We've got a run of tenders coming from state forest services. They want a drone that carries saplings, fence posts and tools up slopes where no track goes. It's a folding multi-rotor carrier drone: 30 kg of load, flown to saved points on satellite navigation and compass, with a camera and lamps at the nose so the pilot sees where the load goes down. With full load I want 8 minutes of hover and a fifth of the battery left. Two people lift it off the truck, so 45 kg at most with batteries in. Folded it must fit a 1.3 x 1.3 m truck bay, 1.0 m high. Open, nothing may reach past a 3.5 m circle, because the clearings are small. Their load box is 300 wide, 400 long and 200 mm high, with straps that loop over a bar. It has to stand on the ground under the machine while they hook it up.

The tenders score safety and repair. One stopped motor or one dead battery must end in a controlled descent, not a crash. Crews wear gloves, so unfolding and battery changes go without tools. One technician should swap a damaged arm in half an hour with hand tools. It works in showers and stands on rough ground.

Plan on 300 a year. Parts and labour should stay under 9,000 euros without batteries, or we lose on price. We're a normal mid-size airframe shop: assembly hall, electronics bench, sheet metal, welding, printers, lathes and mills. Outside we can get castings, composites, plastic and rubber moulding, extrusions, tube work, circuit boards and coating.

## Design

**What 30 kg asks of each rotor**

I allow 38 kg for the aircraft with batteries, so take-off is 68 kg and each of six rotors lifts 68 x 9.81 / 6 = 111 N. A 920 mm propeller sweeps 0.665 m². Ideal power is 111^1.5 / √(2 x 1.225 x 0.665) = 0.92 kW. At a figure of merit of 0.65, the shaft needs 1.4 kW, or 4.6 N m at 2900 rpm. The motor is rated at 5.1 N m and peaks at 13.3.

At 3900 rpm thrust rises by (3900/2900)² = 1.8, to 200 N, and torque to 8.4 N m. That 200 N is the load case for arms and hinges. Each shaft runs in two 6001 bearings, and 200 N of thrust is small for them.

**Why six, and why not a regular hexagon**

Four larger rotors would lift the load, but one stopped motor drops the machine. Eight add two more motors, controllers, hinges and arms, the dearest assemblies, against a tight price. With six, the rotor opposite a dead one idles and four carry 167 N each, inside the 200 N available.

Neighbouring propellers need a gap; 1010 mm between side rotors leaves 90 mm. A regular hexagon at that spacing puts the nose rotor 1010 mm out. I move the side rotors out to x = 950 mm and bring nose and tail in to about 855 mm at propeller height. The gaps stay alike, and the end arms become short enough to fold down between hinge and ground. The circle round all blade tips is 2 x (1076 + 460) = 3.07 m.

**Folding six arms into a truck bay**

Left rigid, the nose and tail motors alone would span 1.8 m, so all six arms fold. The side arms are 792 mm from root to rotor, while their roots lie only 417 mm apart, so folded level they would collide. I roll their hinges by 18 degrees: the front pair swings aft and up, the rear pair forward and down, and each rests in a cradle on the side beam.

The end arms fold downward. They rise outward by 7.5 degrees; level arms would pass about 25 mm closer to the ground on the way down. With the propeller hub turned square to the arm, the motor bell passes about 73 mm above flat ground; legs 60 mm shorter would leave 13 mm, too little on rough ground. With the hub turned along the arm, an open blade would touch. The hinge's disc springs should give about 5 N m of drag, an estimate, so that the arm comes to rest short of its stop and stays there.

**A hinge meant to carry flight loads without tools**

The joint face lies 710 mm from a side rotor, so it sees 200 x 0.71 = 142 N m. A latch on the pin would put all of that into pin and bushes. Instead a threaded sleeve, 58 x 4 mm square thread, draws a 55 mm flange against the socket. The pull on one side is about 142 / 0.055 = 2.6 kN, and the pin only guides while the sleeve keeps the joint shut. The preload that this takes, and whether a gloved hand can give it, must still be worked out. Four turns by hand free the arm. A plastic catch clicks over 40 notches, one per 0.1 mm of travel, so it locks wherever the sleeve comes tight.

The arm is a carbon tube, 45 x 41 mm. Just outside the hinge, bending stress is 200 x 651 / 2780 = 47 MPa. Aluminium of that section would be as stiff but add over 200 g to each side arm.

**Frame and corners**

Two hollow aluminium beams, 20 x 50 mm, and two milled cross beams make a rectangle. Corner blocks carry the side arms, turned stubs the end arms. An end arm twists its cross beam with 200 x 0.618 = 124 N m. Without friction from the bolts, the dowels take it: 62 N m per side over 40 mm is 1.55 kN each, or 79 MPa in 5 mm pins.

Each block's spigot is tapped for a hinge rolled either way, so two hands of block serve four corners.

**Two batteries, each able to supply the hover**

At 88 % efficiency and 52 V, loaded hover draws about 6 x 31 = 185 A. One large battery would weigh about 14 kg and be a single point of failure. I take two plug-in 14-cell packs of 20 Ah and 300 A, 6.8 kg each; either one can supply the hover. Four fifths of 40 Ah at 185 A gives 10 minutes.

Each pack slides down between two guides on to its socket, under two quarter-turn latches. Both sockets feed one heavy-copper board under the deck, with a 100 A fuse for each arm. The controllers limit the total to 480 A. When one pack drops out, the flight controller, which reads both, lowers each controller's limit from 80 to 45 A.

**Room for the load box**

The box hangs from two fore-and-aft tubes, 18 x 2.5 mm, between the legs. There is 240 mm under the braces. The feet stand 386 mm apart, and the legs close in to about 360 mm at the height of the box's top. With half the load at mid-span and 1.8 g, a tube carries 270 x 0.467 / 4 = 31.5 N m, or 76 MPa.

The legs are 22 x 2 mm tube. If one foot lands first with the whole weight, 667 N on a lever of at most 161 mm gives up to 186 MPa at the top, below the roughly 240 MPa yield of 6061-T6. At 41.6 kg it is 196 MPa. Neither figure holds the shock of a hard landing, which has to be added before release.

**Leads, compass and rain**

The leads to the arms run mostly inside beams and tubes. Each arm has a plug at its root, so it comes off with four screws and one connector. Slack for the fold lies coiled in the tube.

Heavy currents disturb a compass, so the satellite receiver stands on a sheet bridge about 100 mm above the arms' axes, inside the front hump.

Foam gaskets seal canopies, sockets and board cover, and the controllers are potted. The motors stay open for cooling; their bases drain through 5 mm holes.

**Which process for which family**

Motors, hinges and controllers are identical on all six arms, 1800 sets a year. Extruded blanks give side beams, hinge parts and motor mounts their outline, and machining adds fits, threads and openings. Sheet pieces are laser-cut, and some are bent.

Blades, 3600 a year, are pressed from carbon prepreg in heated moulds, and bronze bushes are bonded in. Glass-filled nylon would be cheaper, but the pull on their eyes, below, rules it out. Trays and canopies are moulded in ASA, which stands sunlight. At 300 a year thermoforming would need cheaper tools, but every screw boss would have to be bonded on.

**Order of assembly**

Beams, blocks, stubs and cradles come first, then the arm outlets with their leads while the beam ends are open. The deck goes in with sockets and board, then shelves, avionics and trays. The landing gear is built aside and bolted on from outside. Guides and canopies follow, then complete arms, propellers and packs.

**Check against the brief**

- Payload 30 kg: to be tested. Calculated thrust is 1.8 times take-off weight, or 1.7 with the aircraft at 41.6 kg. Hover then takes about 4.9 of each motor's rated 5.1 N m, so the test must include motor temperature.
- Mass 45 kg: not shown yet. I allowed 38 kg; a piece-by-piece sum is nearer 41.6 kg, only 3.4 kg inside, so the first build must be weighed.
- Hover 8 minutes: to be tested; 10 calculated, about 9.6 at the higher mass.
- Folded size: met, about 1.14 x 1.14 x 0.91 m with blades laid back.
- Open, 3.5 m circle: met, 3.07 m.
- Load box: met, with 240 mm of height and about 360 mm of width at the narrowest.
- One motor out: to be tested. Thrust suffices, but the four motors then need about 7 N m each, above their 5.1 N m rating, so they can hold it only for a descent. The hands of rotation alternate, so tilt and yaw then share the same rotors, and I expect to give up yaw.
- One battery out: to be tested. 185 A is within one pack's 300 A, but full climb power is not, so the controllers then drop to 45 A each, 270 A in all. The test must show that they do so before that pack's protection trips.
- Navigation and lamps: fitted; compass error under load to be tested.
- View of the drop point: met from about 1.2 m up. Looking level ahead, the camera would show the spot only on the approach, so camera and lamps hang flat under the front tray and look straight down. The lens is 508 mm above the feet and 86 mm ahead of the box. Past the box's front edge it sees the ground under the box's middle, 286 mm back, once that lies 508 x 286 / 86 = 1690 mm below the lens, or 1.2 m below the feet. Lower down, the pilot sees the ground up to the box's front edge; whether that will do for the last 1.2 m stays open, a question for the buyer. Ahead, the view ends 45 degrees from the vertical; the way there is flown on saved points.
- Folding and battery change without tools: met for the batteries, whose latches turn by hand; open for the arms until the sleeve's preload is known. The grip with gloves is to be tested.
- Arm swap in half an hour: to be tested.
- Showers: to be tested. The motors rely on varnish, and their bearings must be ordered in the sealed version.
- Rough ground: not shown. With skids 426 mm apart and the centre of mass taken at the arms' height, 577 mm, it tips sideways at about 20 degrees; the buyer must name the steepest spot. There is 73 mm of clearance when the end arms fold. Legs 60 mm shorter would leave 13 mm and want a flat spot. The taller legs stand steeper on the same footprint, so the landing foot's lever stays at 161 mm.
- Cost: not costed, so the 9,000 euros are unproven; parts and labour must be priced before release. Six rotors instead of eight, common arm parts and extruded blanks serve it; twelve carbon blades count against it.

**What could still bring it down or cut a hand**

The blade's eye is the most loaded spot of the propeller. In glass-filled nylon it would see an estimated 105 MPa locally at 3900 rpm, close to that material's strength, and propellers should stand twice their greatest pull. The hub has no room for an eye of twice the section, so the blades are of dearer carbon laminate, with a solid root. Their greater weight raises the pull by about a fifth, to some 125 MPa, and twice that is 250 MPa; a laminate with fibres in all directions bears about 500. Spin tests come before flight. There is no wired stop button: the radio cuts the motors, and the packs' buttons cut the supply. Crews hook up the load among the propellers, so a red pull-out key under the nose holds all six motors off: while it is out, the flight controller won't start them. It reads the key only while the motors stand, so a broken wire there can't stop them in flight; on the ground it counts as a missing key. So does a shorted wire, because the key carries a resistor.

design.py (build123d, millimetres) builds the pieces and their assembly, and ends with product, the parts list, where each made piece names the folder of its shop programs. Its other words: bodies: what moves as one, the first standing still; joins: how the copies of a body hold; joints: a tree, each at 0 in the pose drawn; stops: copies that meet at the end of a range; followers: pushed along until they touch; cables: drawn only; order: each copy with the way it comes from, and how far; show: about six seconds of the product at work; limbs: a latch, tab or flap that bends as part of its piece; carries: the load of its use; yearly: how many are made in a year; spec: the ratings, loads, sizes and flows of such a product; drives: what moves each axis; tools: tool points with their payload; balances: it walks, flies, swims or balances. Part 1 of 4:

FILE: design.py
"""Six-rotor, twin-battery carrier drone with folding arms. The nose points to -y."""
import functools
import math

from build123d import *


def sin(a):
    return math.sin(math.radians(a))


def cos(a):
    return math.cos(math.radians(a))


def tan(a):
    return math.tan(math.radians(a))


BOTH = (1, -1)
X, Y, Z = Vector(1, 0, 0), Vector(0, 1, 0), Vector(0, 0, 1)
PITCH = {3: 0.5, 4: 0.7, 5: 0.8, 6: 1.0, 8: 1.25}  # ISO metric coarse
CLEAR = {3: 3.4, 4: 4.5, 5: 5.5, 6: 6.6}  # ISO 273 medium
PILOT, PASS, RIVET_HOLE = 2.8, 3.9, 4.1  # holes for 3.5 mm thread-forming screws and 4 mm rivets
DRAFT, WALL, BOSS_LEAD, SQUEEZE = 1.5, 2.5, 17, 1  # mouldings; how far rubber is pressed in

# Arms
ARM_Z = 577
ROTOR_X, ROTOR_Y = 950, 505
SWEEP, RISE = 22, 7.5  # side arms off the x axis; nose and tail arms upward
SIDE_ARM, END_ARM = 792, 482  # root to rotor
ROOT_X, ROOT_Y = ROTOR_X - SIDE_ARM * cos(SWEEP), ROTOR_Y - SIDE_ARM * sin(SWEEP)
TUBE_D, TUBE_WALL, TUBE_PAST = 45, 2, 47  # carbon tube; how far it runs past the rotor
ROLL, SIDE_FOLD, END_FOLD, END_HANG = 18, 119, 120, 110  # roll of the side hinges; fold angles to the cradle, to the heel and to where an end arm hangs

# Side beams and cross beams
BEAM_X, BEAM_W, BEAM_H, BEAM_END = 148, 20, 50, 256
BEAM_WEB, BEAM_FLANGE = 2.5, 10  # every bolt passes through a solid flange
BEAM_IN, BEAM_OUT, BEAM_TOP = BEAM_X - BEAM_W / 2, BEAM_X + BEAM_W / 2, ARM_Z + BEAM_H / 2
BOLT_Z, BLOCK_BOLT_Y, BLOCK_WAY_Y, WAY_D = 20, 167, 191, 28
LINER_BORE, LINER_FLANGE, LINER_LIP, GROMMET_PITCH = 24.5, 31, 1.5, 39  # nylon snap bushes line the cable ways of beams and hinges
RISER_Y, RISER_D, RISER_BORE, RISER_COLLAR = 226, 14.5, 12, 18  # cable hole in the top of a beam and its bush
CROSS_T, FRAME_H = 16, 64
CROSS_Y = BEAM_END - CROSS_T / 2
FRAME_TOP, FRAME_UNDER = ARM_Z + FRAME_H / 2, ARM_Z - FRAME_H / 2
DOWEL_D, DOWEL_L, DOWEL_Y, CROSS_PAD = 5, 16, 239.5, (14, 6)  # two dowels clock each corner and take an end arm's moment; length and height of the pad that they stand in
CROSS_POCKET = (42, 120, 20, 13)  # from x, to x, half height, depth
SHELF_SCREWS_X, TRAY_SCREW_X = (-110, -55, 55, 110), 80

# Corner blocks and stubs
BLOCK_HALF, BLOCK_EAR, BLOCK_ROOF, BLOCK_FACE, BLOCK_WALL = 32, 10, 8, 10, 4
SPIGOT_D, SPIGOT_BORE, SPIGOT_L, SOCKET_SCREW_X = 46, 32, 30, 13
FIT, LEAD_IN = 0.04, 0.6  # play of a spigot in its bore; chamfer at its mouth
OUTLET_L, OUTLET_FLANGE, OUTLET_NOSE, POWER_PLUG = 12, (38, 2), (17, 12, 12), (24, 26)  # connector of an arm, in the mouth of its spigot
ANTENNA_X, ANTENNA_Y, ANTENNA_H = 176, 192, 65
SEAT_Y, SEAT_HALF, STUB_L = 251.5, 37, 136
STUB_FLANGE_D, STUB_FLANGE_T, STUB_FLANGE_H, STUB_PILOT_D, STUB_PILOT_L = 72, 6, 54, 40, 5
STUB_BOLTS = [(a * 22, b * 20) for a in BOTH for b in BOTH]
STUB_WINDOW = (50, 36, 18)  # middle, length, height of the cable window

# Folding joint, along the arm from its root; the hinge lies toward +y
SOCKET_D, SOCKET_BORE, SOCKET_L, SOCKET_NECK = 58, 43, 82, 55
PIN_X, PIN_Y, PIN_D, PIN_L, LUG_R, LUG_FROM, FORK_GAP, FORK_FROM = 55, 38, 8, 50, 9, 41, 26.4, 45.5
LOCK_PITCH, LOCK_TURNS, THREAD_FROM, THREAD_RELIEF, THREAD_PLAY, SOCKET_GROOVE, SLEEVE_GROOVE = 4, 4, 71, 6, 0.3, 2, 2.5  # square thread 58 x 4
TONGUE_T, TONGUE_R, TONGUE_IN, TONGUE_OUT, HEEL = 23.8, 8.5, 14.5, 24.5, 10
FLANGE_D, FLANGE_T, HINGE_D, HINGE_END = 55, 6, 52, 141
TUBE_FROM, COLLAR_X, GLUE_GAP = SOCKET_L + FLANGE_T, 129.5, 0.3
SLEEVE_FROM, SLEEVE_TO, SLEEVE_D, SLEEVE_NOSE_D, SLEEVE_TAPER, SLEEVE_RIB_R, SLEEVE_RIB_W = 68, 124, 65, 56, 18, 36, 12
SLEEVE_BAND = 4
CATCH_W, CATCH_T, CATCH_ROOT, CATCH_LIFT, CATCH_SCREWS = 12, 2.5, 100, 5, (88, 96)
RATCHET, RATCHET_W, RATCHET_L, RATCHET_R, RATCHET_PHASE = 40, 2.5, 6, 25, 2  # notches round the end of the barrel, one for each 0.1 mm of the sleeve's travel
KEEL_W, KEEL_FROM, KEEL_FLOOR = 5, 113.5, 27.3  # slot in the sleeve's nose that takes the catch's side load
STOP_X, STOP_D, STOP_L, STOP_FLOOR = 105.5, 3, 10, 24.8  # a set screw of the sleeve runs in a groove of the barrel and ends its travel
BUSH_D, BUSH_L, BUSH_FLANGE, BUSH_LIP = 10, 10, 15, 1
THRUST_D, THRUST_L, DISCS_D, DISCS_H, WASHER_T = 12, 12, 16, 3.8, 1.6  # friction brake of the fold, 5 N m

# Pod, from the point of the tube's axis under the rotor
MOUNT_FROM, MOUNT_TO, MOUNT_D, MOUNT_TOP, WING_T, WING_HALF, WING_R = -45, 30, 51, 32, 4, 35, 39
MOUNT_RIB, MOUNT_SLIT, MOUNT_LUG, MOUNT_FOOT = (17, 20), 2, 8, (15, -41, -37.5, 25)  # foot: half width, bottom, top, half length
PINCH_X, PINCH_Z, MOUNT_SLOTS, MOUNT_SLOT_W, MOUNT_SLOT_TOP, MOUNT_PEG_X = (18, -7, -33), -31, (6, -20), 5, 7, 20
MOTOR_BOLTS = [(a * 15, b * 30) for a in BOTH for b in BOTH]
CAP_TO, CAP_NOSE, CAP_BOSS_D, CAP_SCREW_X, CAP_TAB = 50, 56, 30, 42, (8, 13, 34)  # tab: length, width, depth
LAMP_D, LAMP_L = 24, 8
CASE_FROM, CASE_TO, CASE_NOSE, CASE_UNDER, CASE_ROOF, CASE_TOP = -178, -76, -56, 24.5, 46, 51
CASE_NOSE_HALF, CASE_SHOULDER, CASE_CROWN, LABEL, NOSE_SCREWS_X, NOSE_SCREW_Y = 17, 43.5, (-70, 10), (-116, -88, 17), (-69.5, -61.5), 13.5  # crown of the nose: from x, half width
FIN_FROM, FIN_PITCH, FIN_GAP, FINS, FIN_LANES = -171.5, 5.5, 3, 10, (-7.5, 7.5)
ESC_L, ESC_W, ESC_Z, ESC_SCREWS, ESC_BOSS_D, PCB = 94, 35, 38.1, (-14.5, 33.5), 7, 1.6
CASE_MID = (CASE_FROM + CASE_TO) / 2
LEAD_X, LEAD_HOLE, CLAMP_FROM, CLAMP_FLANGE = -160, 26, 14.5, (29, 1)  # a rubber plug seals the holes of lid and tube and grips the leads
PHASE_WAY, PHASE_BOX, PHASE_NOSE, PHASE_PLUG_L, PHASE_PITCH, PHASE_PINS_X = 26.6, (9.5, 26, 13.4), (21, 9, 10), 22, 8, 42.4  # connector of the motor, under the nose of the case
PHASE_GRIP = 37  # the nose is only a roof: the plug's grooved flanks stand out under it, where fingers push and pull it
LEAD_PITCH, POWER_PADS_X, SIGNAL_SOCKET_X, LAMP_SOCKET_X, BRIDGES_X = 8.6, LEAD_X - CASE_MID, -41.2, -24.8, (4.25, 20.55)  # on the controller board
VOLTS, MOTOR_AMPS, FET_H, GAP_PAD, GAP_PAD_X = 52, 80, 2.3, (32, 32, 0.5), 11  # a controller limits its supply to that current
CASE_CEILING = ESC_Z + PCB + FET_H + GAP_PAD[2]
STRAP_T, STRAP_MID, STRAP_L, STRAP_TAB, STRAP_SCREW_X, STRAP_SCREW_Z, STRAP_WINDOW, STRAP_RIVET_X = 1.5, -123, 62, 12, 22, 30, 26, -145
POWER_Z, SIGNAL_Z = -9, 1  # heights of the leads in the tube
POWER_D, PHASE_D, LEAD_D, THIN_D = 6, 5.5, 3.5, 2  # 10 AWG silicone wire in a braided sleeve, and without; sheathed signal cable; coax and lamp twin
HOSE_X, HOSE_D = -168, 6  # spare hole in the tube

# Motor: 96 x 20 stator, 36 slots, 40 poles
BELL_D, BELL_UNDER, BELL_TOP, BELL_ROOF, BELL_BOSS_D, BELL_BOSS_TOP = 104, 40, 70, 2.5, 36, 78
BELL_WALL = 2.2  # round the vents, above the magnet ring
VENTS, VENT_Z, VENT_H, VENT_D, VENT_R = 20, 63, 4, 16, 56.4
STATOR_D, STATOR_BORE, STATOR_Z, STATOR_H, SLOTS, POLES, YOKE_D, AIR_GAP = 96, 60, 41, 20, 36, 40, 102.4, 0.3
BASE_D, BASE_FOOT_D, BASE_PLATE, BASE_HUB_D, BASE_PILOT, TROUGH_D, TROUGH_Z = 98, 78, 38, 34, 3, 55, 36
TROUGH_DRAIN_D, TROUGH_DRAINS = 5, [(-18, s * 12.5) for s in BOTH]  # the trough of the base drains into the open channels of the mount
SHAFT_D, SHAFT_HEAD_D, SHAFT_HEAD_T, BEARING_D, BEARING_W, INNER_RING_D, PRELOAD_T = 12, 16, 2.5, 28, 8, 17.1, 1  # bearing 6001
BASE_TOP = BELL_TOP - BELL_ROOF - PRELOAD_T
CLIP_T, CLIP_GROOVE_D, CLIP_GROOVE_W = 1, 11.5, 1.1  # DIN 471 12 x 1

# Propeller
PROP_R, PIVOT_R, HUB_W, HUB_T, HUB_GAP, HUB_BLOCK, HUB_CORNER, HUB_WINDOW = 460, 47, 26, 5, 12, 29.5, 3, (21.5, 7)
PLATE_T, PLATE_R, PLATE_WAIST, PLATE_RIB = 3, 12, (36, 26, 16), (6, 76, 2.5)  # rib between the blade bolts: width, length, height
HUB_BOLTS = [(a * 7.5, b * 10) for a in BOTH for b in BOTH]
ROOT_R, ROOT_T, EYE_D, SLIP_D, SLIP_T, SPRING_T, BLADE_FOLD = 15, 10, 12, 22, 0.5, 1, 100  # blade root, its bush, washers and fold
ROOT_L, ROOT_BLEND, ROOT_FLARE = 22, 40, 20  # length of the root's two flats and the radius that they run out in; angle of the flanks of its round end
BLADE_Z = BELL_BOSS_TOP + HUB_T + SLIP_T + ROOT_T / 2
# radius, leading edge, trailing edge, pitch angle, thickness, rise, and how square the section is: the root flows through a thick neck into the airfoil
BLADE = [(30, 15, -15, 0, 11, 0, 1), (45, 15, -15, 0, 11, 0, 1), (60, 15, -15, 0, 11, 0, 1), (75, 16, -17, 3, 10.6, 0, 0.6), (90, 21, -26, 12, 9, 0, 0.2), (110, 27, -37, 17, 6.4, 0, 0), (135, 30, -42, 18, 5.6, 0, 0),
         (165, 29, -43, 17, 5.4, 0, 0), (200, 25, -38, 16, 5, 0, 0), (240, 21, -30, 15, 4.6, 1, 0), (285, 18, -25, 14, 4, 1, 0), (335, 15, -22, 13, 3.5, 1, 0), (385, 13, -19, 12, 3, 2, 0),
         (425, 10, -16, 11, 2.6, 2, 0), (447, 7, -13, 11, 2.3, 2, 0), (PROP_R, 4, -10, 11, 2, 2, 0)]

# Landing gear
SKID_X, SKID_Z, SKID_CORNER, LEAN, RAKE = 213, 20, 299, 7.11, 15.66
LEG_D, LEG_WALL, LEG_BEND, LEG_FROM, SKID_D, SKID_HALF = 22, 2, 50, 135, 25, 173
BOOT_D, BOOT_FROM, BOOT_UP = 40, 194, 82
COLLAR_D, COLLAR_L, COLLAR_Y = 36, 14, 166
PLUG_D, PLUG_HEAD, PLUG_L, PLUG_SCREW, PLUG_BLANK = 24, 9, 36, 22, (55, -3, 16)  # blank: diameter, from and to along the leg
CHEEK_Y, CHEEK_L, CHEEK_T, CHEEK_H, SOLE_R = 139, 20, 8, 11, (11, 15)  # a plug's sole lies under the beam, and its cheek is bolted to the lower flange from outside, clear of the leads
LEG_BOLTS_Y = [CHEEK_Y + s * CHEEK_L / 4 for s in BOTH]
BRACE_D, BRACE_WALL, BRACE_Z, BRACE_X, BRACE_GAP = 18, 2.5, 252, 88, 16
TEE_WALL, TEE_L, TEE_REACH, TEE_RIVET, TEE_EAR, TEE_EARS, TEE_SLIT, TEE_CORE = 3, 28, 38, 29, 8, 10, 2, 15
LEG_WAY = Vector(-sin(LEAN) * cos(RAKE), -sin(RAKE), cos(LEAN) * cos(RAKE))  # up the right rear leg
LEG_TILT = math.degrees(math.acos(LEG_WAY.Z))
LEG_REACH = (ARM_Z - BEAM_H / 2 - SKID_Z) / LEG_WAY.Z
LEG_TOP = Vector(SKID_X, SKID_CORNER, SKID_Z) + LEG_WAY * LEG_REACH
TEE_AT = Vector(SKID_X, SKID_CORNER, SKID_Z) + LEG_WAY * ((BRACE_Z - SKID_Z) / LEG_WAY.Z)
TEE_ANGLE = math.degrees(math.acos(-LEG_WAY.X))

# Cradles for the folded side arms
CRADLE_Y, CRADLE_T, CRADLE_WEB, CRADLE_RIM, CRADLE_FOOT, CRADLE_FOOT_W, CRADLE_JAW, CRADLE_MOUTH, CRADLE_TIP = 108, 16, 3, 2.5, 4, 40, 10, 54, 295
CRADLE_SCREWS = [(a * 15, b * BOLT_Z) for a in BOTH for b in BOTH]
CRADLE_PAD_W, CRADLE_PAD_H, JAW_LIFT = 10, 4, 1.7  # rubber bumps on both jaws; the rising arm presses each in by 2 as it is pushed past

# Battery bay; heights of packs and guides count from the deck's top
BAY_Y, PACK_Y, SHEET, DECK_T = 21.5, 136, 2, 2.5
DECK_TOP = BEAM_TOP + DECK_T
DECK_HALF, DECK_WING, DECK_SCREWS_Y = 93, 62, (-78, 0, 78)
DECK_FLANGE, DECK_RELIEF = 30, 3  # both edges are bent down between the beams, beside the sockets; notch at the ends of the bends
PACK_W, PACK_T, PACK_UNDER, PACK_NECK, PACK_TOP = 208, 85, -192, 30, 76
PACK_NOSE_W, PACK_NOSE_L, PACK_NOSE_TOP, RAIL_W, RAIL_H = 96, 46, 60, 20, 8
HANDLE, FINGER_ROOM, PACK_SEAM, PACK_VENTS, PACK_PANEL = (-16, 14), (-36, 37), 46, (35, 40, 51, 56), (76, 27, 39)  # panel: half width, its lower edge and line above the pack's foot
DOCK_Y, DOCK_W, DOCK_L, DOCK_SCREW_X, POST_X, POST_D, POST_L, BLADES_BOX = 70, 74, 38, 31, 15, 11, 3.5, (50, 16, 14)
DOCK_SEAL, FOAM_T, FOAM_GAP, DOCK_FLOAT = (54, 28), 3, 2, 1  # gaskets of the sockets and the cover; play of the blades in a pack
GUIDE_HALF, GUIDE_T, GUIDE_SCREW, GUIDE_PLAY, GUIDE_PAD, GUIDE_WAIST = 28, 3, 18, 0.4, 4, -70
FLARE, FLARE_ANGLE, CUSHION_D, CUSHION_H, CUSHION_SQUEEZE = 5, 30, 7, 3, 0.6  # mouth of a guide; the rubber on its floor lifts the pack against the latch
LATCH_X, LATCH_T, LATCH_W, LATCH_TAIL, LATCH_TURN, WAVE_T = 130, 4, 16, 14, 90, 0.5
DETENT_R, DETENT_D, PLUNGER_D, PLUNGER_L, PLUNGER_BALL, PLUNGER_STROKE, PLUNGER_SUNK = 9.5, 2.4, 4, 9, 2.5, 0.8, 0.1
BUS_W, BUS_L, BUS_T, BUS_DROP, BUS_SCREW, OUTLET_PITCH = 100, 162, 2.4, 9.5, (43, 52), 30  # distribution board, hung on four standoffs
INLET_W, INLET_H, INLET_PINS, INLET_PITCH, INLET_PIN_D, INLET_PIN_W, INLET_WAY = 18, BUS_DROP - POST_L, 7, 2.54, 1.5, 1.13, 11  # press-fit terminal under each post; its screw's head passes through the board and bears on the brass
TERMINAL_X, TERMINAL_PITCH, TERMINAL_W, TERMINAL_H, TERMINAL_PINS, LUG_T, LUG_L, LUG_DROP = 42.5, 15, 10.7, 7.5, 4.435, 1, 22, 2.5  # M5 terminals of the arms' leads and their ring lugs
FEED_X, FEED_PITCH, DATA_X, DATA_Y = 13, 4.8, 15, 42  # lead of the power module; sockets of the packs' data
FEED_FUSE_X, FEED_FUSE_TABS, FEED_FUSE_HOLE = 5, 36, 2.6  # its 10 x 38 cartridge fuse stands on two solder tabs
COVER_W, COVER_L, COVER_H, COVER_SCREW, COVER_DRAIN, LEAD_SEAL_T = 176, 174, 34, (76, 52), 3, 6

# Canopies; y counts outward from the middle of the aircraft
SKIRT_Y, SHELF_TOP, GASKET_T, GASKET_GAP, GASKET_W, CANOPY_R = 259, FRAME_TOP + SHEET, 4.8, 3, 8, 6
EAVES_Z = SHELF_TOP + GASKET_GAP
NOSE = dict(back=162, tip=358, half=163, skirt=(558, 564), rim=566, floor=310, boss=(125, 180))
TAIL = dict(back=211, tip=329, half=160, skirt=(558, 560), rim=562, floor=300, boss=(122, 226))
NOSE_PLAN = [(45, 358), (128, 342), (163, 285)]
NOSE_APEX, NOSE_EAVES, NOSE_CHEEK, NOSE_BROW, NOSE_SHOULDER = (60, 258, 663), (157, 294, 637), (104, 346, 615), (60, 349, 616), (60, 162, 670)
HUMP_TOP, HUMP_KNEE, HUMP_BROW, HUMP_HALF, HUMP_FOOT = 701, 280, 648, 40, 59
CORNER_BLEND, CHEEK_BLEND, KNEE_BLEND, CREASE_BLEND = 40, 80, 30, 5  # of the nose's walls, of the roofs and of the hump; at the hump's foot
TAIL_TOP, TAIL_CORNER, TAIL_KNEE, TAIL_BROW, SCOOP = 651, 36, 300, 644, (46, 76, 254, 632)  # scoop: half widths, its far end, its lip
SEAL_W, SEAL_T, SEAL_UP, SEAL_DOWN, SEAL_R = 82, 5, 44, 29, 14
SEAL_BACK, SEAL_STRETCH = 1.8, 1.6  # presses on the tray's end wall and round the stub
WELL = (105, 286)
SHELF_LIP = (86, 277)
HUB_BOARD, HUB_BOARD_Y, HUB_BOARD_SCREW, STANDOFF_H, STANDOFF_D = (110, 36), 190, (50, 13), 8, 4.2
HUB_ROWS, GH_PLUG_H = (-9, 9), 4.3  # JST GH sockets
HUB_SOCKETS = {"front right": (-38, 0), "rear right": (-26, 0), "supply": (-13, 0), "packs": (3, 0), "tail": (14, 0), "rear left": (26, 0), "front left": (38, 0),
               "satellite": (-38, 1), "camera": (-24, 1), "pilot": (0, 1), "nose": (24, 1), "radio": (38, 1)}  # x and row
PILOT_BOX, PILOT_Y, GNSS_D, GNSS_H, RADIO_BOX, RADIO_AT = (74, 52, 22), 248, 50, 15, (46, 36, 14), (88, 226)
MAST_Y, MAST_H, MAST_W, MAST_HALF, MAST_FOOT = CROSS_Y + 1, 68, 36, 42, 62  # a bridge over the flight controller lifts the compass into the hump, away from the arms' leads
POWER_BOX, POWER_Y = (70, 20, 16), 231
CAMERA_W, CAMERA_H, CAMERA_T, CAMERA_Y, CAMERA_LAMP, CAMERA_SCREW = 90, 28, 26, 286, 31, 10
KEY_AT, KEY_SOCKET, KEY_PIN, KEY_GRIP = (75, 286), (22, 16, 12), (8, 11), (10, 32, 30)  # socket: flange, nose, height; pin: diameter, length; grip: thickness, width, height
TRAY_UNDER = FRAME_UNDER - WALL

SUB = Mode.SUBTRACT
UP = (Align.CENTER, Align.CENTER, Align.MIN)
ACROSS_Y = Plane((0, 0, 0), x_dir=X, z_dir=-Y)  # sketches in x and z


# ---------------------------------------------------------------- sketches and holes

def sketch(points, offset=0, plane=Plane.XY):
    """A closed outline through (x, y) or (x, y, corner radius)."""
    ends = []
    for before, here, after in zip(points[-1:] + points[:-1], points, points[1:] + points[:1]):
        p, radius = Vector(*here[:2]), here[2] if len(here) > 2 else 0
        a, b = (Vector(*before[:2]) - p).normalized(), (Vector(*after[:2]) - p).normalized()
        half = a.get_angle(b) / 2
        ends.append((p + a * (radius / tan(half)), p + (a + b).normalized() * (radius / sin(half) - radius), p + b * (radius / tan(half))) if radius else (p, None, p))
    edges = []
    for (start, middle, end), following in zip(ends, ends[1:] + ends[:1]):
        if middle is not None:
            edges.append(Edge.make_three_point_arc(start, middle, end))
        if (following[0] - end).length > 1e-6:
            edges.append(Edge.make_line(end, following[0]))
    face = Face(Wire(edges))
    return plane.offset(offset) * (face if face.normal_at().Z > 0 else -face)


def oblong(x0, x1, y0, y1, radius=0):
    return [(x0, y0, radius), (x1, y0, radius), (x1, y1, radius), (x0, y1, radius)]


def mirrored(half):
    """A whole outline from its half on +x."""
    return half + [(-p[0], *p[1:]) for p in reversed(half)]


def disc(d, offset=0, plane=Plane.XY, at=(0, 0)):
    return plane.offset(offset) * Face(Wire.make_circle(d / 2, Plane(at)))


def turned(profile, axis=Axis.Z):
    """The half section (radius, place along the axis) of a round piece."""
    return sketch(profile, plane=ACROSS_Y) if axis == Axis.Z else sketch([(p[1], p[0], *p[2:]) for p in profile])


def plain(at, along, d, depth, **more):
    return dict(at=Vector(at), along=Vector(along), d=d, depth=depth, **more)


def tapped(at, along, d, length):
    """A thread of that length; the tap drill goes two and a half pitches further."""
    return plain(at, along, round(d - PITCH[d], 2), length + 2.5 * PITCH[d], tap=d, tap_depth=length)


def drill(holes):
    """Takes the holes out of the piece being built."""
    for h in holes:
        mouth = Plane(h["at"], z_dir=h["along"])
        tools = [Solid.make_cylinder(h.get("ream", h["d"]) / 2, h["depth"], mouth)]
        if "tap" in h:
            tools.append(Solid.make_cylinder(h["tap"] / 2, h["tap_depth"], mouth))
        if "countersink" in h:
            tools.append(Solid.make_cone(h["countersink"] / 2, 0, h["countersink"] / 2, mouth))
        for tool in tools:
            add(tool, mode=SUB)


def facet(a, b, c, inside):
    """The plane through three points, facing away from a point inside."""
    a, normal = Vector(a), (Vector(b) - Vector(a)).cross(Vector(c) - Vector(a)).normalized()
    return Plane(a, z_dir=normal if normal.dot(a - Vector(inside)) > 0 else -normal)


def side_wall(a, b, z, inside, lean=DRAFT):
    """A wall through two points of the plan at height z, leaning inward."""
    upright = facet((*a, z), (*b, z), (*a, z + 1), inside)
    return Plane(upright.origin, z_dir=upright.z_dir * cos(lean) + Z * sin(lean))


def faceted(planes, inset=0, radius=0):
    """The convex body behind the planes and their mirror images in x, with rounded edges."""
    body = Solid.make_box(500, 400, 300, Plane((-250, 100, 500)))
    for p in planes:
        for s in BOTH[:1 + (abs(p.z_dir.X) > 1e-6)]:
            knife = Plane((s * p.origin.X, p.origin.Y, p.origin.Z), z_dir=(s * p.z_dir.X, p.z_dir.Y, p.z_dir.Z))
            body = body.split(knife.offset(-inset - radius), Keep.BOTTOM)
    return body.offset_3d(None, radius, kind=Kind.ARC) if radius else body


def blended(sides, inset):
    """The convex body behind several sides, each a list of planes that run into each other in a wide radius. Between the sides, its edges have the canopies' radius."""
    first, *others = [faceted(planes, CANOPY_R, wide and wide - CANOPY_R) for planes, wide in sides]
    for other in others:
        first = (first & other).solid()
    return first.offset_3d(None, CANOPY_R - inset, kind=Kind.ARC)


# ---------------------------------------------------------------- frame

BEAM_SECTION = oblong(-BEAM_W / 2, BEAM_W / 2, -BEAM_H / 2, BEAM_H / 2, 1)
BEAM_ROOM = oblong(BEAM_WEB - BEAM_W / 2, BEAM_W / 2 - BEAM_WEB, BEAM_FLANGE - BEAM_H / 2, BEAM_H / 2 - BEAM_FLANGE, 0.8)
GROMMETS_Y = [BAY_Y + k * GROMMET_PITCH for k in (-1, 0, 1)]


def dowel_hole(at, along, play):
    """For half of a dowel ISO 2338 m6."""
    return plain(at, along, DOWEL_D - 0.2, DOWEL_L / 2 + 2, ream=DOWEL_D + play, countersink=DOWEL_D + LEAD_IN)


def beam_holes(hand):
    """hand 1: the right beam, whose outer wall looks to +x."""
    out, outer, top = X * hand, hand * BEAM_W / 2, BEAM_H / 2
    holes = [plain((-outer, y, 0), out, WAY_D, BEAM_WEB + 1) for y in GROMMETS_Y]
    for s in BOTH:
        holes += [plain((outer, s * y, z * BOLT_Z), -out, CLEAR[d], BEAM_W + 1) for y, d in ((CROSS_Y, 6), (BLOCK_BOLT_Y, 5)) for z in BOTH]
        holes += [plain((outer, s * BLOCK_WAY_Y, 0), -out, WAY_D, BEAM_WEB + 1), plain((0, s * RISER_Y, top), -Z, RISER_D, BEAM_FLANGE + 1)]
        holes += [dowel_hole((-outer, s * DOWEL_Y, z * BOLT_Z), out, 0.03) for z in BOTH] + [tapped((outer, s * y, -BOLT_Z), -out, 5, 13) for y in LEG_BOLTS_Y]
        holes += [tapped((outer, s * CRADLE_Y + y, z), -out, 4, 7.2) for y, z in CRADLE_SCREWS]
        holes += [tapped((0, BAY_Y + s * y, top), -Z, 4, BEAM_FLANGE + 2) for y in (PACK_Y - GUIDE_SCREW, PACK_Y + GUIDE_SCREW)]
    return holes + [tapped((0, BAY_Y + y, top), -Z, 4, BEAM_FLANGE + 2) for y in DECK_SCREWS_Y]


def make_side_beam(hand=1):
    with BuildPart() as beam:
        extrude(sketch(BEAM_SECTION, plane=ACROSS_Y), amount=BEAM_END, both=True)
        extrude(sketch(BEAM_ROOM, plane=ACROSS_Y), amount=BEAM_END, both=True, mode=SUB)
        drill(beam_holes(hand))
    return beam.part


def make_right_beam():
    return make_side_beam(1)


def make_left_beam():
    return make_side_beam(-1)


SEAT = Plane((0, SEAT_Y - CROSS_Y, 0), x_dir=-X, z_dir=(0, cos(RISE), sin(RISE)))  # where a stub sits on its cross beam
CROSS_POCKETS = [oblong(s * CROSS_POCKET[0], s * CROSS_POCKET[1], -CROSS_POCKET[2], CROSS_POCKET[2], 6) for s in BOTH]
SEAT_HOLES = [tapped(SEAT.from_local_coords(p), -SEAT.z_dir, 5, CROSS_T + 1) for p in STUB_BOLTS]
CROSS_HOLES = ([tapped((s * BEAM_IN, 0, z * BOLT_Z), X * -s, 6, 12) for s in BOTH for z in BOTH] + [tapped((x, 1, FRAME_H / 2), -Z, 4, 9) for x in SHELF_SCREWS_X]
               + [tapped((s * TRAY_SCREW_X, 1, -FRAME_H / 2), Z, 4, 9) for s in BOTH])
CROSS_DOWELS = [dowel_hole((s * BEAM_IN, DOWEL_Y - CROSS_Y, z * BOLT_Z), X * -s, -0.02) for s in BOTH for z in BOTH]
CROSS_PADS = [oblong(s * (BEAM_IN - CROSS_PAD[0]), s * BEAM_IN, -FRAME_H / 2, FRAME_H / 2) for s in BOTH]


def make_cross_beam():
    with BuildPart() as beam:
        Box(2 * BEAM_IN, CROSS_T, FRAME_H)
        for pad in CROSS_PADS:
            extrude(sketch(pad, CROSS_T / 2, ACROSS_Y), amount=CROSS_PAD[1])
        for pocket in CROSS_POCKETS:
            extrude(sketch(pocket, -CROSS_T / 2, ACROSS_Y), amount=CROSS_POCKET[3], mode=SUB)
        extrude(sketch(oblong(-SEAT_HALF, SEAT_HALF, -FRAME_H, FRAME_H), plane=SEAT), amount=CROSS_T, mode=SUB)
        extrude(disc(STUB_PILOT_D, plane=SEAT), amount=-STUB_PILOT_L - 1, mode=SUB)
        drill(SEAT_HOLES + CROSS_HOLES + CROSS_DOWELS)
    return beam.part


def at_root(along, across):
    """A point of a corner block's plan, from the middle of its face along and across the arm."""
    return along * cos(SWEEP) - across * sin(SWEEP), along * sin(SWEEP) + across * cos(SWEEP)


def on_flank(x, across):
    """Where a line along the arm, that far to the side, reaches x."""
    return x - ROOT_X, (x - ROOT_X) * tan(SWEEP) + across / cos(SWEEP)


def handed(points, hand):
    return [(p[0], hand * p[1], *p[2:]) for p in points]


BLOCK_BACK, BLOCK_END = BEAM_OUT - ROOT_X, BEAM_END - ROOT_Y
BLOCK_PLAN = [on_flank(BEAM_OUT + 4, -BLOCK_HALF), at_root(0, -BLOCK_HALF), at_root(0, BLOCK_HALF), (*on_flank(BEAM_OUT + BLOCK_EAR, BLOCK_HALF), 7.5),
              (BLOCK_BACK + BLOCK_EAR, BLOCK_END, 2), (BLOCK_BACK, BLOCK_END), (BLOCK_BACK, BLOCK_BOLT_Y - 7 - ROOT_Y)]
BLOCK_ROOM = [(BLOCK_BACK + BLOCK_WALL, BLOCK_BOLT_Y + 7 - ROOT_Y, 7.5), (*on_flank(BEAM_OUT + 42, BLOCK_WALL - BLOCK_HALF), 7.5), (*at_root(-BLOCK_FACE, BLOCK_WALL - BLOCK_HALF), 7.5),
              (*at_root(-BLOCK_FACE, BLOCK_HALF - BLOCK_WALL), 7.5), (*on_flank(BEAM_OUT + BLOCK_WALL, BLOCK_HALF - BLOCK_WALL), 7.5)]
BLOCK_TRAY_SCREW = at_root(-BLOCK_FACE / 2, 0)


def spigot_holes(plane, angles, along):
    ways = [plane.x_dir * cos(a) + plane.y_dir * sin(a) for a in angles]
    return [tapped(plane.origin + plane.z_dir * along + w * (SPIGOT_D / 2), -w, 5, 9) for w in ways]


def block_face(hand):
    return Plane((0, 0, 0), x_dir=(-hand * sin(SWEEP), cos(SWEEP), 0), z_dir=(cos(SWEEP), hand * sin(SWEEP), 0))


def block_holes(hand):
    """The spigot is tapped for a hinge rolled either way."""
    holes = spigot_holes(block_face(hand), [s * ROLL + 90 * k for s in BOTH for k in range(4)], SOCKET_SCREW_X)
    for z in BOTH:
        holes += [plain((BLOCK_BACK, hand * (CROSS_Y - ROOT_Y), z * BOLT_Z), X, CLEAR[6], BLOCK_EAR + 1), tapped((BLOCK_BACK, hand * (BLOCK_BOLT_Y - ROOT_Y), z * BOLT_Z), X, 5, 12)]
    return holes + [plain((BLOCK_BACK, hand * (BLOCK_WAY_Y - ROOT_Y), 0), X, LINER_FLANGE + 1, BLOCK_WALL + 4),
                    tapped((ANTENNA_X - ROOT_X, hand * (ANTENNA_Y - ROOT_Y), FRAME_H / 2), -Z, 8, BLOCK_ROOF + 3),
                    tapped((BLOCK_TRAY_SCREW[0], hand * BLOCK_TRAY_SCREW[1], -FRAME_H / 2), Z, 4, 9)]


def make_corner_block(hand=1):
    with BuildPart() as block:
        extrude(sketch(handed(BLOCK_PLAN, hand)), amount=FRAME_H / 2, both=True)
        extrude(sketch(handed(BLOCK_ROOM, hand), -FRAME_H / 2), amount=FRAME_H - BLOCK_ROOF, mode=SUB)
        extrude(disc(SPIGOT_D - FIT, plane=block_face(hand)), amount=SPIGOT_L - 0.5)
        chamfer(block.faces().sort_by(Axis((0, 0, 0), block_face(hand).z_dir))[-1].edges(), 1)
        extrude(disc(SPIGOT_BORE, SPIGOT_L, block_face(hand)), amount=-SPIGOT_L - BLOCK_FACE - 1, mode=SUB)
        drill(block_holes(hand))
    return block.part


def make_corner_block_a():
    return make_corner_block(1)


def make_corner_block_b():
    return make_corner_block(-1)


STUB_END = STUB_L + SPIGOT_L
STUB_PROFILE = [((STUB_PILOT_D - FIT) / 2 - 0.6, -STUB_PILOT_L), ((STUB_PILOT_D - FIT) / 2, 0.6 - STUB_PILOT_L), ((STUB_PILOT_D - FIT) / 2, 0), (STUB_FLANGE_D / 2, 0), (STUB_FLANGE_D / 2, STUB_FLANGE_T),
                ((SPIGOT_D - FIT) / 2, STUB_FLANGE_T, 1), ((SPIGOT_D - FIT) / 2, STUB_END - 0.6), ((SPIGOT_D - FIT) / 2 - 0.6, STUB_END)]
STUB_SLOT = oblong(STUB_WINDOW[0] - STUB_WINDOW[1] / 2, STUB_WINDOW[0] + STUB_WINDOW[1] / 2, -STUB_WINDOW[2] / 2, STUB_WINDOW[2] / 2, STUB_WINDOW[2] / 2)
STUB_HOLES = [plain((0, *p), X, CLEAR[5], STUB_FLANGE_T + 1) for p in STUB_BOLTS] + spigot_holes(Plane.YZ, range(0, 360, 90), STUB_L + SOCKET_SCREW_X)


def make_arm_stub():
    with BuildPart() as stub:
        revolve(turned([(0, -STUB_PILOT_L), *STUB_PROFILE, (SPIGOT_BORE / 2, STUB_END), (SPIGOT_BORE / 2, 0), (0, 0)], Axis.X), Axis.X)
        Box(3 * STUB_END, 2 * STUB_FLANGE_D, STUB_FLANGE_H, mode=Mode.INTERSECT)
        extrude(sketch(STUB_SLOT, plane=ACROSS_Y), amount=SPIGOT_D, both=True, mode=SUB)
        drill(STUB_HOLES)
    return stub.part


def folded_tube():
    """Where the right front arm, folded, crosses the middle of its cradle: x, z above the beam's axis, and how it runs in x."""
    swing = Pos(ROOT_X, -ROOT_Y) * Rot(0, 0, -SWEEP) * Rot(ROLL, 0, 0) * Pos(PIN_X, PIN_Y) * Rot(0, 0, SIDE_FOLD) * Pos(-PIN_X, -PIN_Y)
    start, way = swing.position, Plane(swing).x_dir
    point = start + way * ((CRADLE_Y - start.Y) / way.Y)
    return point.X, point.Z, abs(way.X / way.Y)


HOOK_X, HOOK_Z, HOOK_SKEW = folded_tube()[0] - BEAM_OUT, *folded_tube()[1:]
HOOK_BACK, HOOK_TIP = HOOK_X - TUBE_D / 2 * math.hypot(1, HOOK_SKEW) - CRADLE_T / 2 * (HOOK_SKEW - tan(2)) - 0.05, CRADLE_TIP - BEAM_OUT
HOOK_LOW, HOOK_HIGH = HOOK_Z + JAW_LIFT - CRADLE_MOUTH / 2, HOOK_Z + JAW_LIFT + CRADLE_MOUTH / 2
CRADLE_PLAN = [(0, -BEAM_H / 2), (8, -BEAM_H / 2), (HOOK_X - 12, HOOK_LOW - CRADLE_JAW, 12), (HOOK_TIP, HOOK_LOW - CRADLE_JAW, 2), (HOOK_TIP, HOOK_LOW, 2), (HOOK_BACK, HOOK_LOW, 24),
               (HOOK_BACK, HOOK_HIGH, 24), (HOOK_TIP, HOOK_HIGH, 2), (HOOK_TIP, HOOK_HIGH + CRADLE_JAW, 2), (HOOK_BACK, HOOK_HIGH + CRADLE_JAW, 30), (0, BEAM_H / 2)]
CRADLE_HOLES = [plain((CRADLE_FOOT + 1, y, z), -X, CLEAR[4], CRADLE_FOOT + 2) for y, z in CRADLE_SCREWS]


def cradle_cells():
    """The pockets between a cradle's rim and its lattice of ribs."""
    with BuildSketch() as cells:
        add(sketch(CRADLE_PLAN))
        offset(amount=-CRADLE_RIM - 0.3)
        add(sketch(oblong(CRADLE_FOOT + 0.3, HOOK_TIP, -BEAM_H, 2 * HOOK_Z)), mode=Mode.INTERSECT)
        with Locations((HOOK_BACK / 2, HOOK_Z / 2)):
            Rectangle(math.hypot(HOOK_BACK, HOOK_Z) + 4, CRADLE_RIM, rotation=math.degrees(math.atan2(HOOK_Z, HOOK_BACK)), mode=SUB)
        with Locations(*[(20 * k + 3, 20 * k - 2) for k in range(1, 5)]):
            Rectangle(90, CRADLE_RIM, rotation=-60, mode=SUB)
    return cells.faces()


def make_cradle():
    with BuildPart() as cradle:
        for s in BOTH:
            extrude(sketch(CRADLE_PLAN, plane=ACROSS_Y), amount=s * CRADLE_T / 2, taper=2)
            extrude(sketch(oblong(0, CRADLE_FOOT, -BEAM_H / 2, BEAM_H / 2), plane=ACROSS_Y), amount=s * CRADLE_FOOT_W / 2, taper=0.6)
        for cell in cradle_cells():
            for s in BOTH:
                extrude(ACROSS_Y.offset(s * CRADLE_T / 2) * cell, amount=(CRADLE_T - CRADLE_WEB) / 2, dir=Y * s, taper=1, mode=SUB)
        drill(CRADLE_HOLES)
    return cradle.part


def make_cradle_pad():
    """x = 0 is the end of the jaw's flat."""
    with BuildPart() as pad:
        extrude(sketch([(-12, 0), (0, 0), (-2.5, CRADLE_PAD_H, 2), (-5.5, CRADLE_PAD_H, 2)], plane=ACROSS_Y), amount=CRADLE_PAD_W / 2, both=True)
    return pad.part


# ---------------------------------------------------------------- battery bay

DECK_FLAT, FLANGE_HALF = DECK_HALF - 2 * DECK_T, BEAM_IN - DECK_RELIEF
DECK_PLAN = oblong(2 - BEAM_OUT, BEAM_OUT - 2, -DECK_FLAT, DECK_FLAT, 4)
DECK_WINDOWS = [[(a * (COVER_W / 2 + 6), b * 8, 3), (a * (BEAM_IN - 6), b * (DECK_WING - 10), 3), (a * (COVER_W / 2 + 6), b * (DECK_WING - 10), 3)] for a in BOTH for b in BOTH]
DECK_HOLES = [(a * x, b * y, d) for a in BOTH for b in BOTH for x, y, d in ((DOCK_SCREW_X, DOCK_Y, CLEAR[4]), (POST_X, DOCK_Y, POST_D + 6), (*COVER_SCREW, PASS), (*BUS_SCREW, STANDOFF_D))]
DECK_HOLES += [(s * BEAM_X, y, CLEAR[4]) for s in BOTH for y in DECK_SCREWS_Y] + [(0, s * DOCK_Y, 8) for s in BOTH]  # screws, and data leads of the sockets


def plate(outline, thickness, holes, windows=()):
    with BuildPart() as part:
        with BuildSketch():
            add(sketch(outline))
            for x, y, d in holes:
                with Locations((x, y)):
                    Circle(d / 2, mode=SUB)
            for window in windows:
                add(sketch(window), mode=SUB)
        extrude(amount=thickness)
    return part.part


def make_deck():
    foot, inner = DECK_T - DECK_FLANGE, DECK_HALF - DECK_T
    with BuildPart() as deck:
        add(plate(DECK_PLAN, DECK_T, DECK_HOLES, DECK_WINDOWS))
        for s in BOTH:
            flange = [(DECK_FLAT - 1, DECK_T), (DECK_HALF, DECK_T, 2 * DECK_T), (DECK_HALF, foot), (inner, foot), (inner, 0, DECK_T), (DECK_FLAT - 1, 0)]
            extrude(sketch([(s * y, *rest) for y, *rest in flange], plane=Plane.YZ), amount=FLANGE_HALF, both=True)
    return deck.part


GUIDE_WEB = PACK_W / 2 + RAIL_H + GUIDE_PLAY
GUIDE_BACK, GUIDE_MOUTH, GUIDE_LIPS = GUIDE_WEB + GUIDE_T, GUIDE_WEB + FLARE, PACK_W / 2 + 1
GUIDE_TOP, GUIDE_FLOOR = PACK_NECK, PACK_UNDER - CUSHION_H + CUSHION_SQUEEZE
GUIDE_UNDER, GUIDE_THROAT = GUIDE_FLOOR - GUIDE_PAD, GUIDE_TOP - FLARE / tan(FLARE_ANGLE)
GUIDE_FACE = [(GUIDE_WEB, GUIDE_UNDER), (GUIDE_WEB, GUIDE_THROAT), (GUIDE_MOUTH, GUIDE_TOP)]  # the rail slides on it
GUSSET = [(GUIDE_BACK, GUIDE_WAIST), (GUIDE_BACK + 4, GUIDE_WAIST), (BEAM_IN - 0.2, -42), (BEAM_IN - 0.2, -DECK_T), (BEAM_OUT - 2, -DECK_T), (BEAM_OUT - 2, GUIDE_PAD - DECK_T),
          (LATCH_X + LATCH_TAIL - 1, GUIDE_TOP - GUIDE_PAD), (LATCH_X + LATCH_TAIL - 1, GUIDE_TOP), (GUIDE_MOUTH + 1, GUIDE_TOP), (GUIDE_BACK, GUIDE_THROAT)]
GUIDE_HOLES = [plain((BEAM_X, s * GUIDE_SCREW, GUIDE_PAD), -Z, CLEAR[4], 2 * GUIDE_PAD) for s in BOTH] + [plain((LATCH_X, 0, GUIDE_TOP), -Z, 4.1, GUIDE_PAD + 1)]
LATCH_STOP = oblong(GUIDE_MOUTH, LATCH_X - LATCH_W / 2, LATCH_W / 2, LATCH_W)  # the latch's nose meets it when shut, its tail when open


def detents():
    return [Solid.make_cone(DETENT_D / 2, 0, DETENT_D / 2, Plane((LATCH_X + DETENT_R * cos(a), DETENT_R * sin(a), GUIDE_TOP), z_dir=-Z)) for a in (0, LATCH_TURN)]


def make_pack_guide():
    """A channel for the pack's rail, flared at the top and closed at the bottom, hung over the beam by two gussets. It is drawn along x."""
    lip, edge = RAIL_W / 2 + GUIDE_PLAY, GUIDE_HALF - GUIDE_T
    back = mirrored([(lip + GUIDE_T, GUIDE_UNDER), (lip + GUIDE_T, GUIDE_WAIST - 20), (GUIDE_HALF, GUIDE_WAIST), (GUIDE_HALF, GUIDE_TOP)])
    channel = mirrored([(lip + GUIDE_T, GUIDE_UNDER), (lip + GUIDE_T, GUIDE_THROAT), (lip + GUIDE_T + FLARE, GUIDE_TOP), (lip + FLARE, GUIDE_TOP), (lip, GUIDE_THROAT), (lip, GUIDE_FLOOR)])
    with BuildPart() as guide:
        extrude(sketch(GUIDE_FACE + [(x + GUIDE_T, z) for x, z in reversed(GUIDE_FACE)], plane=ACROSS_Y), amount=GUIDE_HALF + 1, both=True)
        extrude(sketch(back, GUIDE_WEB - 1, Plane.YZ), amount=2 * FLARE + GUIDE_T, mode=Mode.INTERSECT)
        with BuildPart(mode=Mode.PRIVATE) as lips:
            extrude(sketch(channel, GUIDE_MOUTH, Plane.YZ), amount=GUIDE_LIPS - GUIDE_MOUTH, taper=0.6)
            extrude(sketch(GUIDE_FACE + [(GUIDE_LIPS + FLARE, GUIDE_TOP), (GUIDE_LIPS, GUIDE_THROAT), (GUIDE_LIPS, GUIDE_UNDER)], plane=ACROSS_Y), amount=GUIDE_HALF, both=True, mode=Mode.INTERSECT)
        with BuildPart(mode=Mode.PRIVATE) as bracket:
            for s in BOTH:
                extrude(sketch(oblong(s * edge, s * GUIDE_HALF, GUIDE_WAIST, GUIDE_TOP + 1), GUIDE_BACK, Plane.YZ), amount=BEAM_OUT - GUIDE_BACK, taper=0.6)
            for under, top in ((-DECK_T, GUIDE_PAD - DECK_T), (GUIDE_TOP - GUIDE_PAD, GUIDE_TOP + 1)):
                extrude(sketch(oblong(-edge - 1, edge + 1, under, top), GUIDE_BACK, Plane.YZ), amount=BEAM_OUT - GUIDE_BACK, taper=0.6)
            extrude(sketch(GUSSET, plane=ACROSS_Y), amount=2 * GUIDE_HALF, both=True, mode=Mode.INTERSECT)
        add([lips.part, bracket.part])
        extrude(sketch(LATCH_STOP, GUIDE_TOP), amount=LATCH_T, taper=1)
        add(detents(), mode=SUB)
        drill(GUIDE_HOLES)
    return guide.part


LATCH_PLAN = [(x, s * LATCH_W / 2, r) for s in BOTH for x, r in [(GUIDE_LIPS + 1 - LATCH_X, 5), (LATCH_TAIL, 2)][::s]]
LATCH_PIVOT, LATCH_THREAD = (0, 0, 4.3), tapped((DETENT_R, 0, LATCH_T), -Z, PLUNGER_D, LATCH_T + 1.5)


def make_pack_latch():
    with BuildPart() as latch:
        add(plate(LATCH_PLAN, LATCH_T, [LATCH_PIVOT]))
        drill([LATCH_THREAD])
    return latch.part


BUS_PLAN = oblong(-BUS_W / 2, BUS_W / 2, -BUS_L / 2, BUS_L / 2, 3)
BUS_HOLES = [(a * BUS_SCREW[0], b * BUS_SCREW[1], 3.2) for a in BOTH for b in BOTH]
INLETS, INLET_ROW = [(a * POST_X, b * DOCK_Y) for a in BOTH for b in BOTH], range(-(INLET_PINS // 2), INLET_PINS // 2 + 1)
INLET_RING = [(i * INLET_PITCH, j * INLET_PITCH) for i in INLET_ROW for j in INLET_ROW if INLET_ROW[-1] in (abs(i), abs(j))]
INLET_HOLES = [(x + u, y + v, INLET_PIN_D) for x, y in INLETS for u, v in INLET_RING] + [(x, y, INLET_WAY) for x, y in INLETS]
TERMINALS = [(a * TERMINAL_X, k * OUTLET_PITCH + a * pole * TERMINAL_PITCH / 2) for a in BOTH for k in (-1, 0, 1) for pole in BOTH]  # plus and minus of each arm
TERMINAL_HOLES = [(x + i * TERMINAL_PINS, y + j * TERMINAL_PINS, 1.85 if i or j else 5.3) for x, y in TERMINALS for i in (-1, 0, 1) for j in (-1, 0, 1)]
FEED_HOLES = [hole for s in BOTH for hole in ((s * FEED_PITCH / 2 - FEED_X, 0, 1.6), (FEED_FUSE_X, s * FEED_FUSE_TABS / 2, FEED_FUSE_HOLE))]


def make_distribution_board():
    return plate(BUS_PLAN, BUS_T, BUS_HOLES + INLET_HOLES + TERMINAL_HOLES + FEED_HOLES)

def make_post_terminal():
    """Its pins stand in the board, above z = 0."""
    with BuildPart() as terminal:
        extrude(sketch(oblong(-INLET_W / 2, INLET_W / 2, -INLET_W / 2, INLET_W / 2)), amount=-INLET_H)
        with Locations(*INLET_RING):
            Box(INLET_PIN_W, INLET_PIN_W, BUS_T + 1, align=UP)  # their corners cut into the plating of the holes
        drill([plain((0, 0, 0), -Z, 5.3, INLET_H)])
    return terminal.part


def make_board_terminal():
    with BuildPart() as terminal:
        extrude(sketch(oblong(-TERMINAL_W / 2, TERMINAL_W / 2, -TERMINAL_W / 2, TERMINAL_W / 2, 1)), amount=TERMINAL_H)
        Cylinder(5 / 2, TERMINAL_H, align=UP, mode=SUB)
    return terminal.part


def make_ring_lug():
    """Its barrel lies along +x, on the side of the board."""
    with BuildPart() as lug:
        extrude(sketch([(-5, -5, 5), (5, -5, 5), (9, -2), (9, 2), (5, 5, 5), (-5, 5, 5)]), amount=LUG_T)
        extrude(disc(POWER_D + 1, 8, Plane.YZ, (0, -LUG_DROP)), amount=LUG_L - 8)
        Cylinder(5.3 / 2, LUG_T, align=UP, mode=SUB)
    return lug.part


def keyed(width, height, offset):
    """The section of a connector's nose; two cut corners keep it from going in the wrong way."""
    y, z = width / 2, height / 2
    return sketch([(y, -z), (y, z), (2.5 - y, z), (-y, z - 2.5), (-y, 2.5 - z), (2.5 - y, -z)], offset, Plane.YZ)


def make_power_outlet():
    """Its flange lies on the end of a spigot, x = 0."""
    r, (flange, thick), (width, height, reach) = SPIGOT_BORE / 2 - 0.05, OUTLET_FLANGE, OUTLET_NOSE
    with BuildPart() as outlet:
        revolve(turned([(0, -OUTLET_L), (r - LEAD_IN, -OUTLET_L), (r, LEAD_IN - OUTLET_L), (r, 0), (flange / 2, 0), (flange / 2, thick), (0, thick)], Axis.X), Axis.X)
        extrude(keyed(width + FIT, height + FIT, thick), amount=reach)  # grips in its plug
        chamfer(outlet.faces().sort_by(Axis.X)[-1].edges(), LEAD_IN)
    return outlet.part


def make_power_plug():
    (d, length), (width, height, reach) = POWER_PLUG, OUTLET_NOSE
    with BuildPart() as plug:
        revolve(turned([(0, 0), (d / 2, 0), (d / 2, length - 8), (d / 2 - 2, length), (0, length)], Axis.X), Axis.X)
        extrude(keyed(width, height, 0), amount=reach + 0.3, mode=SUB)
    return plug.part


COVER_NOTCH = mirrored([(OUTLET_PITCH + 18, 1), (OUTLET_PITCH + 16, -26, 4)])
LUG_DEPTH, THIN_DEPTH = BUS_DROP + BUS_T + TERMINAL_H - LUG_DROP, 21  # of the leads under the deck


def stepped_pin(mouth, depth):
    """The hole of a tall boss: it clears the screw at first, and then takes its thread."""
    return Solid.make_cone(2.4, 2.2, BOSS_LEAD, mouth).fuse(Solid.make_cone(PILOT / 2 + 0.16, PILOT / 2 + 0.16 - depth * tan(0.5), depth, mouth)).clean()


def cover_body(inset=0):
    with BuildPart() as body:
        extrude(sketch(oblong(inset - COVER_W / 2, COVER_W / 2 - inset, inset - COVER_L / 2, COVER_L / 2 - inset, 12 - inset)), amount=inset - COVER_H, taper=2)
        fillet(body.edges().group_by(Axis.Z)[0], 4 - inset)
    return body.part


def make_board_cover():
    outer, room, pin = cover_body(), cover_body(WALL), stepped_pin(-Plane.XY, COVER_H - WALL)
    with BuildPart() as cover:
        add(outer)
        add(room, mode=SUB)
        extrude(sketch(COVER_NOTCH, plane=Plane.YZ), amount=COVER_W, both=True, mode=SUB)
        split(bisect_by=Plane.XY.offset(-FOAM_GAP), keep=Keep.BOTTOM)
        drill([plain((0, 0, -COVER_H), Z, COVER_DRAIN, WALL)])
        with GridLocations(2 * COVER_SCREW[0], 2 * COVER_SCREW[1], 2, 2):
            with Locations((0, 0, 1 - COVER_H)):
                Cone(4.1, 3.8, COVER_H - 1, align=UP)
            add(pin, mode=SUB)
    return cover.part


COVER_GASKET, COVER_GASKET_ROOM = (oblong(-COVER_W / 2 - out, COVER_W / 2 + out, -COVER_L / 2 - out, COVER_L / 2 + out, 12 + out) for out in (1, -5.5))
LEAD_SEAL_PLAN = mirrored([(COVER_NOTCH[0][0] + SQUEEZE, -FOAM_T, 1), (COVER_NOTCH[1][0] + SQUEEZE, COVER_NOTCH[1][1] - SQUEEZE, 5)])
LEAD_SEAL_HOLES = [(y, -LUG_DEPTH, POWER_D) for x, y in TERMINALS if x > 0] + [(0, -THIN_DEPTH, LEAD_D)]
DOCK_SEAL_PLAN = oblong(-DOCK_SEAL[0] / 2, DOCK_SEAL[0] / 2, -DOCK_SEAL[1] / 2, DOCK_SEAL[1] / 2, 4)
DOCK_SEAL_HOLES = [(s * POST_X, 0, POST_D) for s in BOTH] + [(0, 0, LEAD_D)]


def make_cover_gasket():
    return plate(COVER_GASKET, FOAM_T, [], [COVER_GASKET_ROOM])


def make_lead_seal():
    """Fills a notch of the cover round the leads, whose lugs stretch through its holes."""
    return plate(LEAD_SEAL_PLAN, LEAD_SEAL_T, LEAD_SEAL_HOLES)


def make_socket_gasket():
    return plate(DOCK_SEAL_PLAN, FOAM_T, DOCK_SEAL_HOLES)


def make_battery_pack():
    """14-cell plug-in pack; its plug nose looks to -y."""
    w, t, nose = PACK_W / 2, PACK_T / 2, -PACK_T / 2 - PACK_NOSE_L
    nose_plan = mirrored([(PACK_NOSE_W / 2, nose, 10), (PACK_NOSE_W / 2 + 8, nose + 18, 16), (PACK_NOSE_W / 2 + 8, -t - 8, 12), (PACK_NOSE_W / 2 + 22, 4 - t)])
    with BuildPart() as pack:
        with BuildSketch(Plane.XY.offset(PACK_UNDER)):
            RectangleRounded(PACK_W - 2, PACK_T - 2, 8)
            Rectangle(PACK_W + 2 * RAIL_H, RAIL_W)
        extrude(amount=PACK_NECK - PACK_UNDER)
        for s in BOTH:
            half, edge, line = PACK_PANEL
            extrude(sketch(oblong(-half, half, PACK_UNDER + edge, -20, 5), s * t, ACROSS_Y), amount=-s * 1.8, mode=SUB)  # sunk panel
            extrude(sketch(oblong(-half, half, PACK_UNDER + line, PACK_UNDER + line + 1.5), s * t, ACROSS_Y), amount=-s * 2.6, mode=SUB)
        with BuildPart() as head:
            extrude(sketch(oblong(-w, w, -t, t, 7), PACK_NECK), amount=PACK_TOP - PACK_NECK)
            extrude(sketch(mirrored([(w, PACK_NECK), (w, PACK_NOSE_TOP), (w - 12, PACK_TOP)]), plane=ACROSS_Y), amount=t, both=True, mode=Mode.INTERSECT)
            extrude(sketch(mirrored([(t, PACK_NECK), (t, PACK_NOSE_TOP), (t - 16, PACK_TOP)]), plane=Plane.YZ), amount=w, both=True, mode=Mode.INTERSECT)
            extrude(sketch(oblong(-68, 68, -t, t), PACK_NOSE_TOP + 2), amount=PACK_TOP, mode=SUB)
            extrude(sketch([(HANDLE[0], PACK_TOP - 8, 2), (HANDLE[1], PACK_TOP - 8, 2), (HANDLE[1] - 2, PACK_TOP, 3), (HANDLE[0] + 2, PACK_TOP, 3)], plane=Plane.YZ), amount=69, both=True)  # handle
            extrude(sketch(oblong(-62, 62, *FINGER_ROOM, 6), PACK_NOSE_TOP + 2), amount=-20, mode=SUB)  # room for the fingers
            with Locations(*[(s * w, 0, z) for s in BOTH for z in PACK_VENTS]):
                with GridLocations(1, 22, 1, 3):
                    Box(3, 18, 2, mode=SUB)  # vents
            with Locations(*[(a * (w - 18), b * (t - 9), PACK_NOSE_TOP + 3) for a in BOTH for b in BOTH]):
                Cylinder(2.5, PACK_TOP, align=UP, mode=SUB)  # wells of the lid's screws
        with BuildPart() as plug:
            extrude(sketch(nose_plan, PACK_NECK), amount=PACK_NOSE_TOP + 2 - PACK_NECK)
            chamfer(plug.edges().group_by(Axis.Z)[-1], 3.5)
            with Locations((34, nose + 26, PACK_NOSE_TOP + 2)):
                Cylinder(6, 2, mode=SUB)  # power button
            with Locations((-10, nose + 16, PACK_NOSE_TOP + 2)):
                with GridLocations(12, 1, 4, 1):
                    Box(8, 4, 2, mode=SUB)  # charge lamps
            with Locations((0, DOCK_Y - PACK_Y, PACK_NECK)):
                Box(BLADES_BOX[0] + 2 * DOCK_FLOAT, BLADES_BOX[1] + 2 * DOCK_FLOAT, BLADES_BOX[2] + 1, align=UP, mode=SUB)
            drill([plain((s * 30, nose, PACK_SEAM + 6), Y, 4, 2) for s in BOTH])  # wells of the nose's screws
        with BuildSketch(Plane.XY.offset(PACK_SEAM)):
            for outline in (oblong(-w, w, -t, t, 7), nose_plan):
                add(sketch(outline))
            inside = offset(amount=-0.8, mode=Mode.PRIVATE)
            Rectangle(2 * PACK_W, 2 * PACK_W)
            add(inside, mode=SUB)
        extrude(amount=0.8, mode=SUB)  # seam of the lid
    return pack.part


def make_pack_socket():
    with BuildPart() as socket:
        extrude(sketch(oblong(-DOCK_W / 2, DOCK_W / 2, -DOCK_L / 2, DOCK_L / 2, 4)), amount=PACK_NECK)
        extrude(sketch(oblong(-26, 26, 6, 22, 2), DOCK_L / 2, ACROSS_Y), amount=-3, mode=SUB)
        extrude(sketch(DOCK_SEAL_PLAN), amount=FOAM_GAP, mode=SUB)
        with Locations((0, 0, PACK_NECK)):
            Box(*BLADES_BOX, align=UP)
        chamfer(socket.edges().group_by(Axis.Z)[-1], 1.5)
        with Locations(*[(s * POST_X, 0, -DECK_T - POST_L) for s in BOTH]):
            Cylinder(POST_D / 2, FOAM_GAP + DECK_T + POST_L, align=UP)
            Cylinder(5 / 2, 11, align=UP, mode=SUB)
        with Locations(*[(s * DOCK_SCREW_X, 0, 0) for s in BOTH]):
            Cylinder(4 / 2, 11, align=UP, mode=SUB)
    return socket.part


# ---------------------------------------------------------------- canopies and trays

INSIDE = (0, 260, 600)


def seal_z(end):
    return ARM_Z + (end["tip"] - SEAL_T / 2 + 1 - SEAT_Y) * tan(RISE)
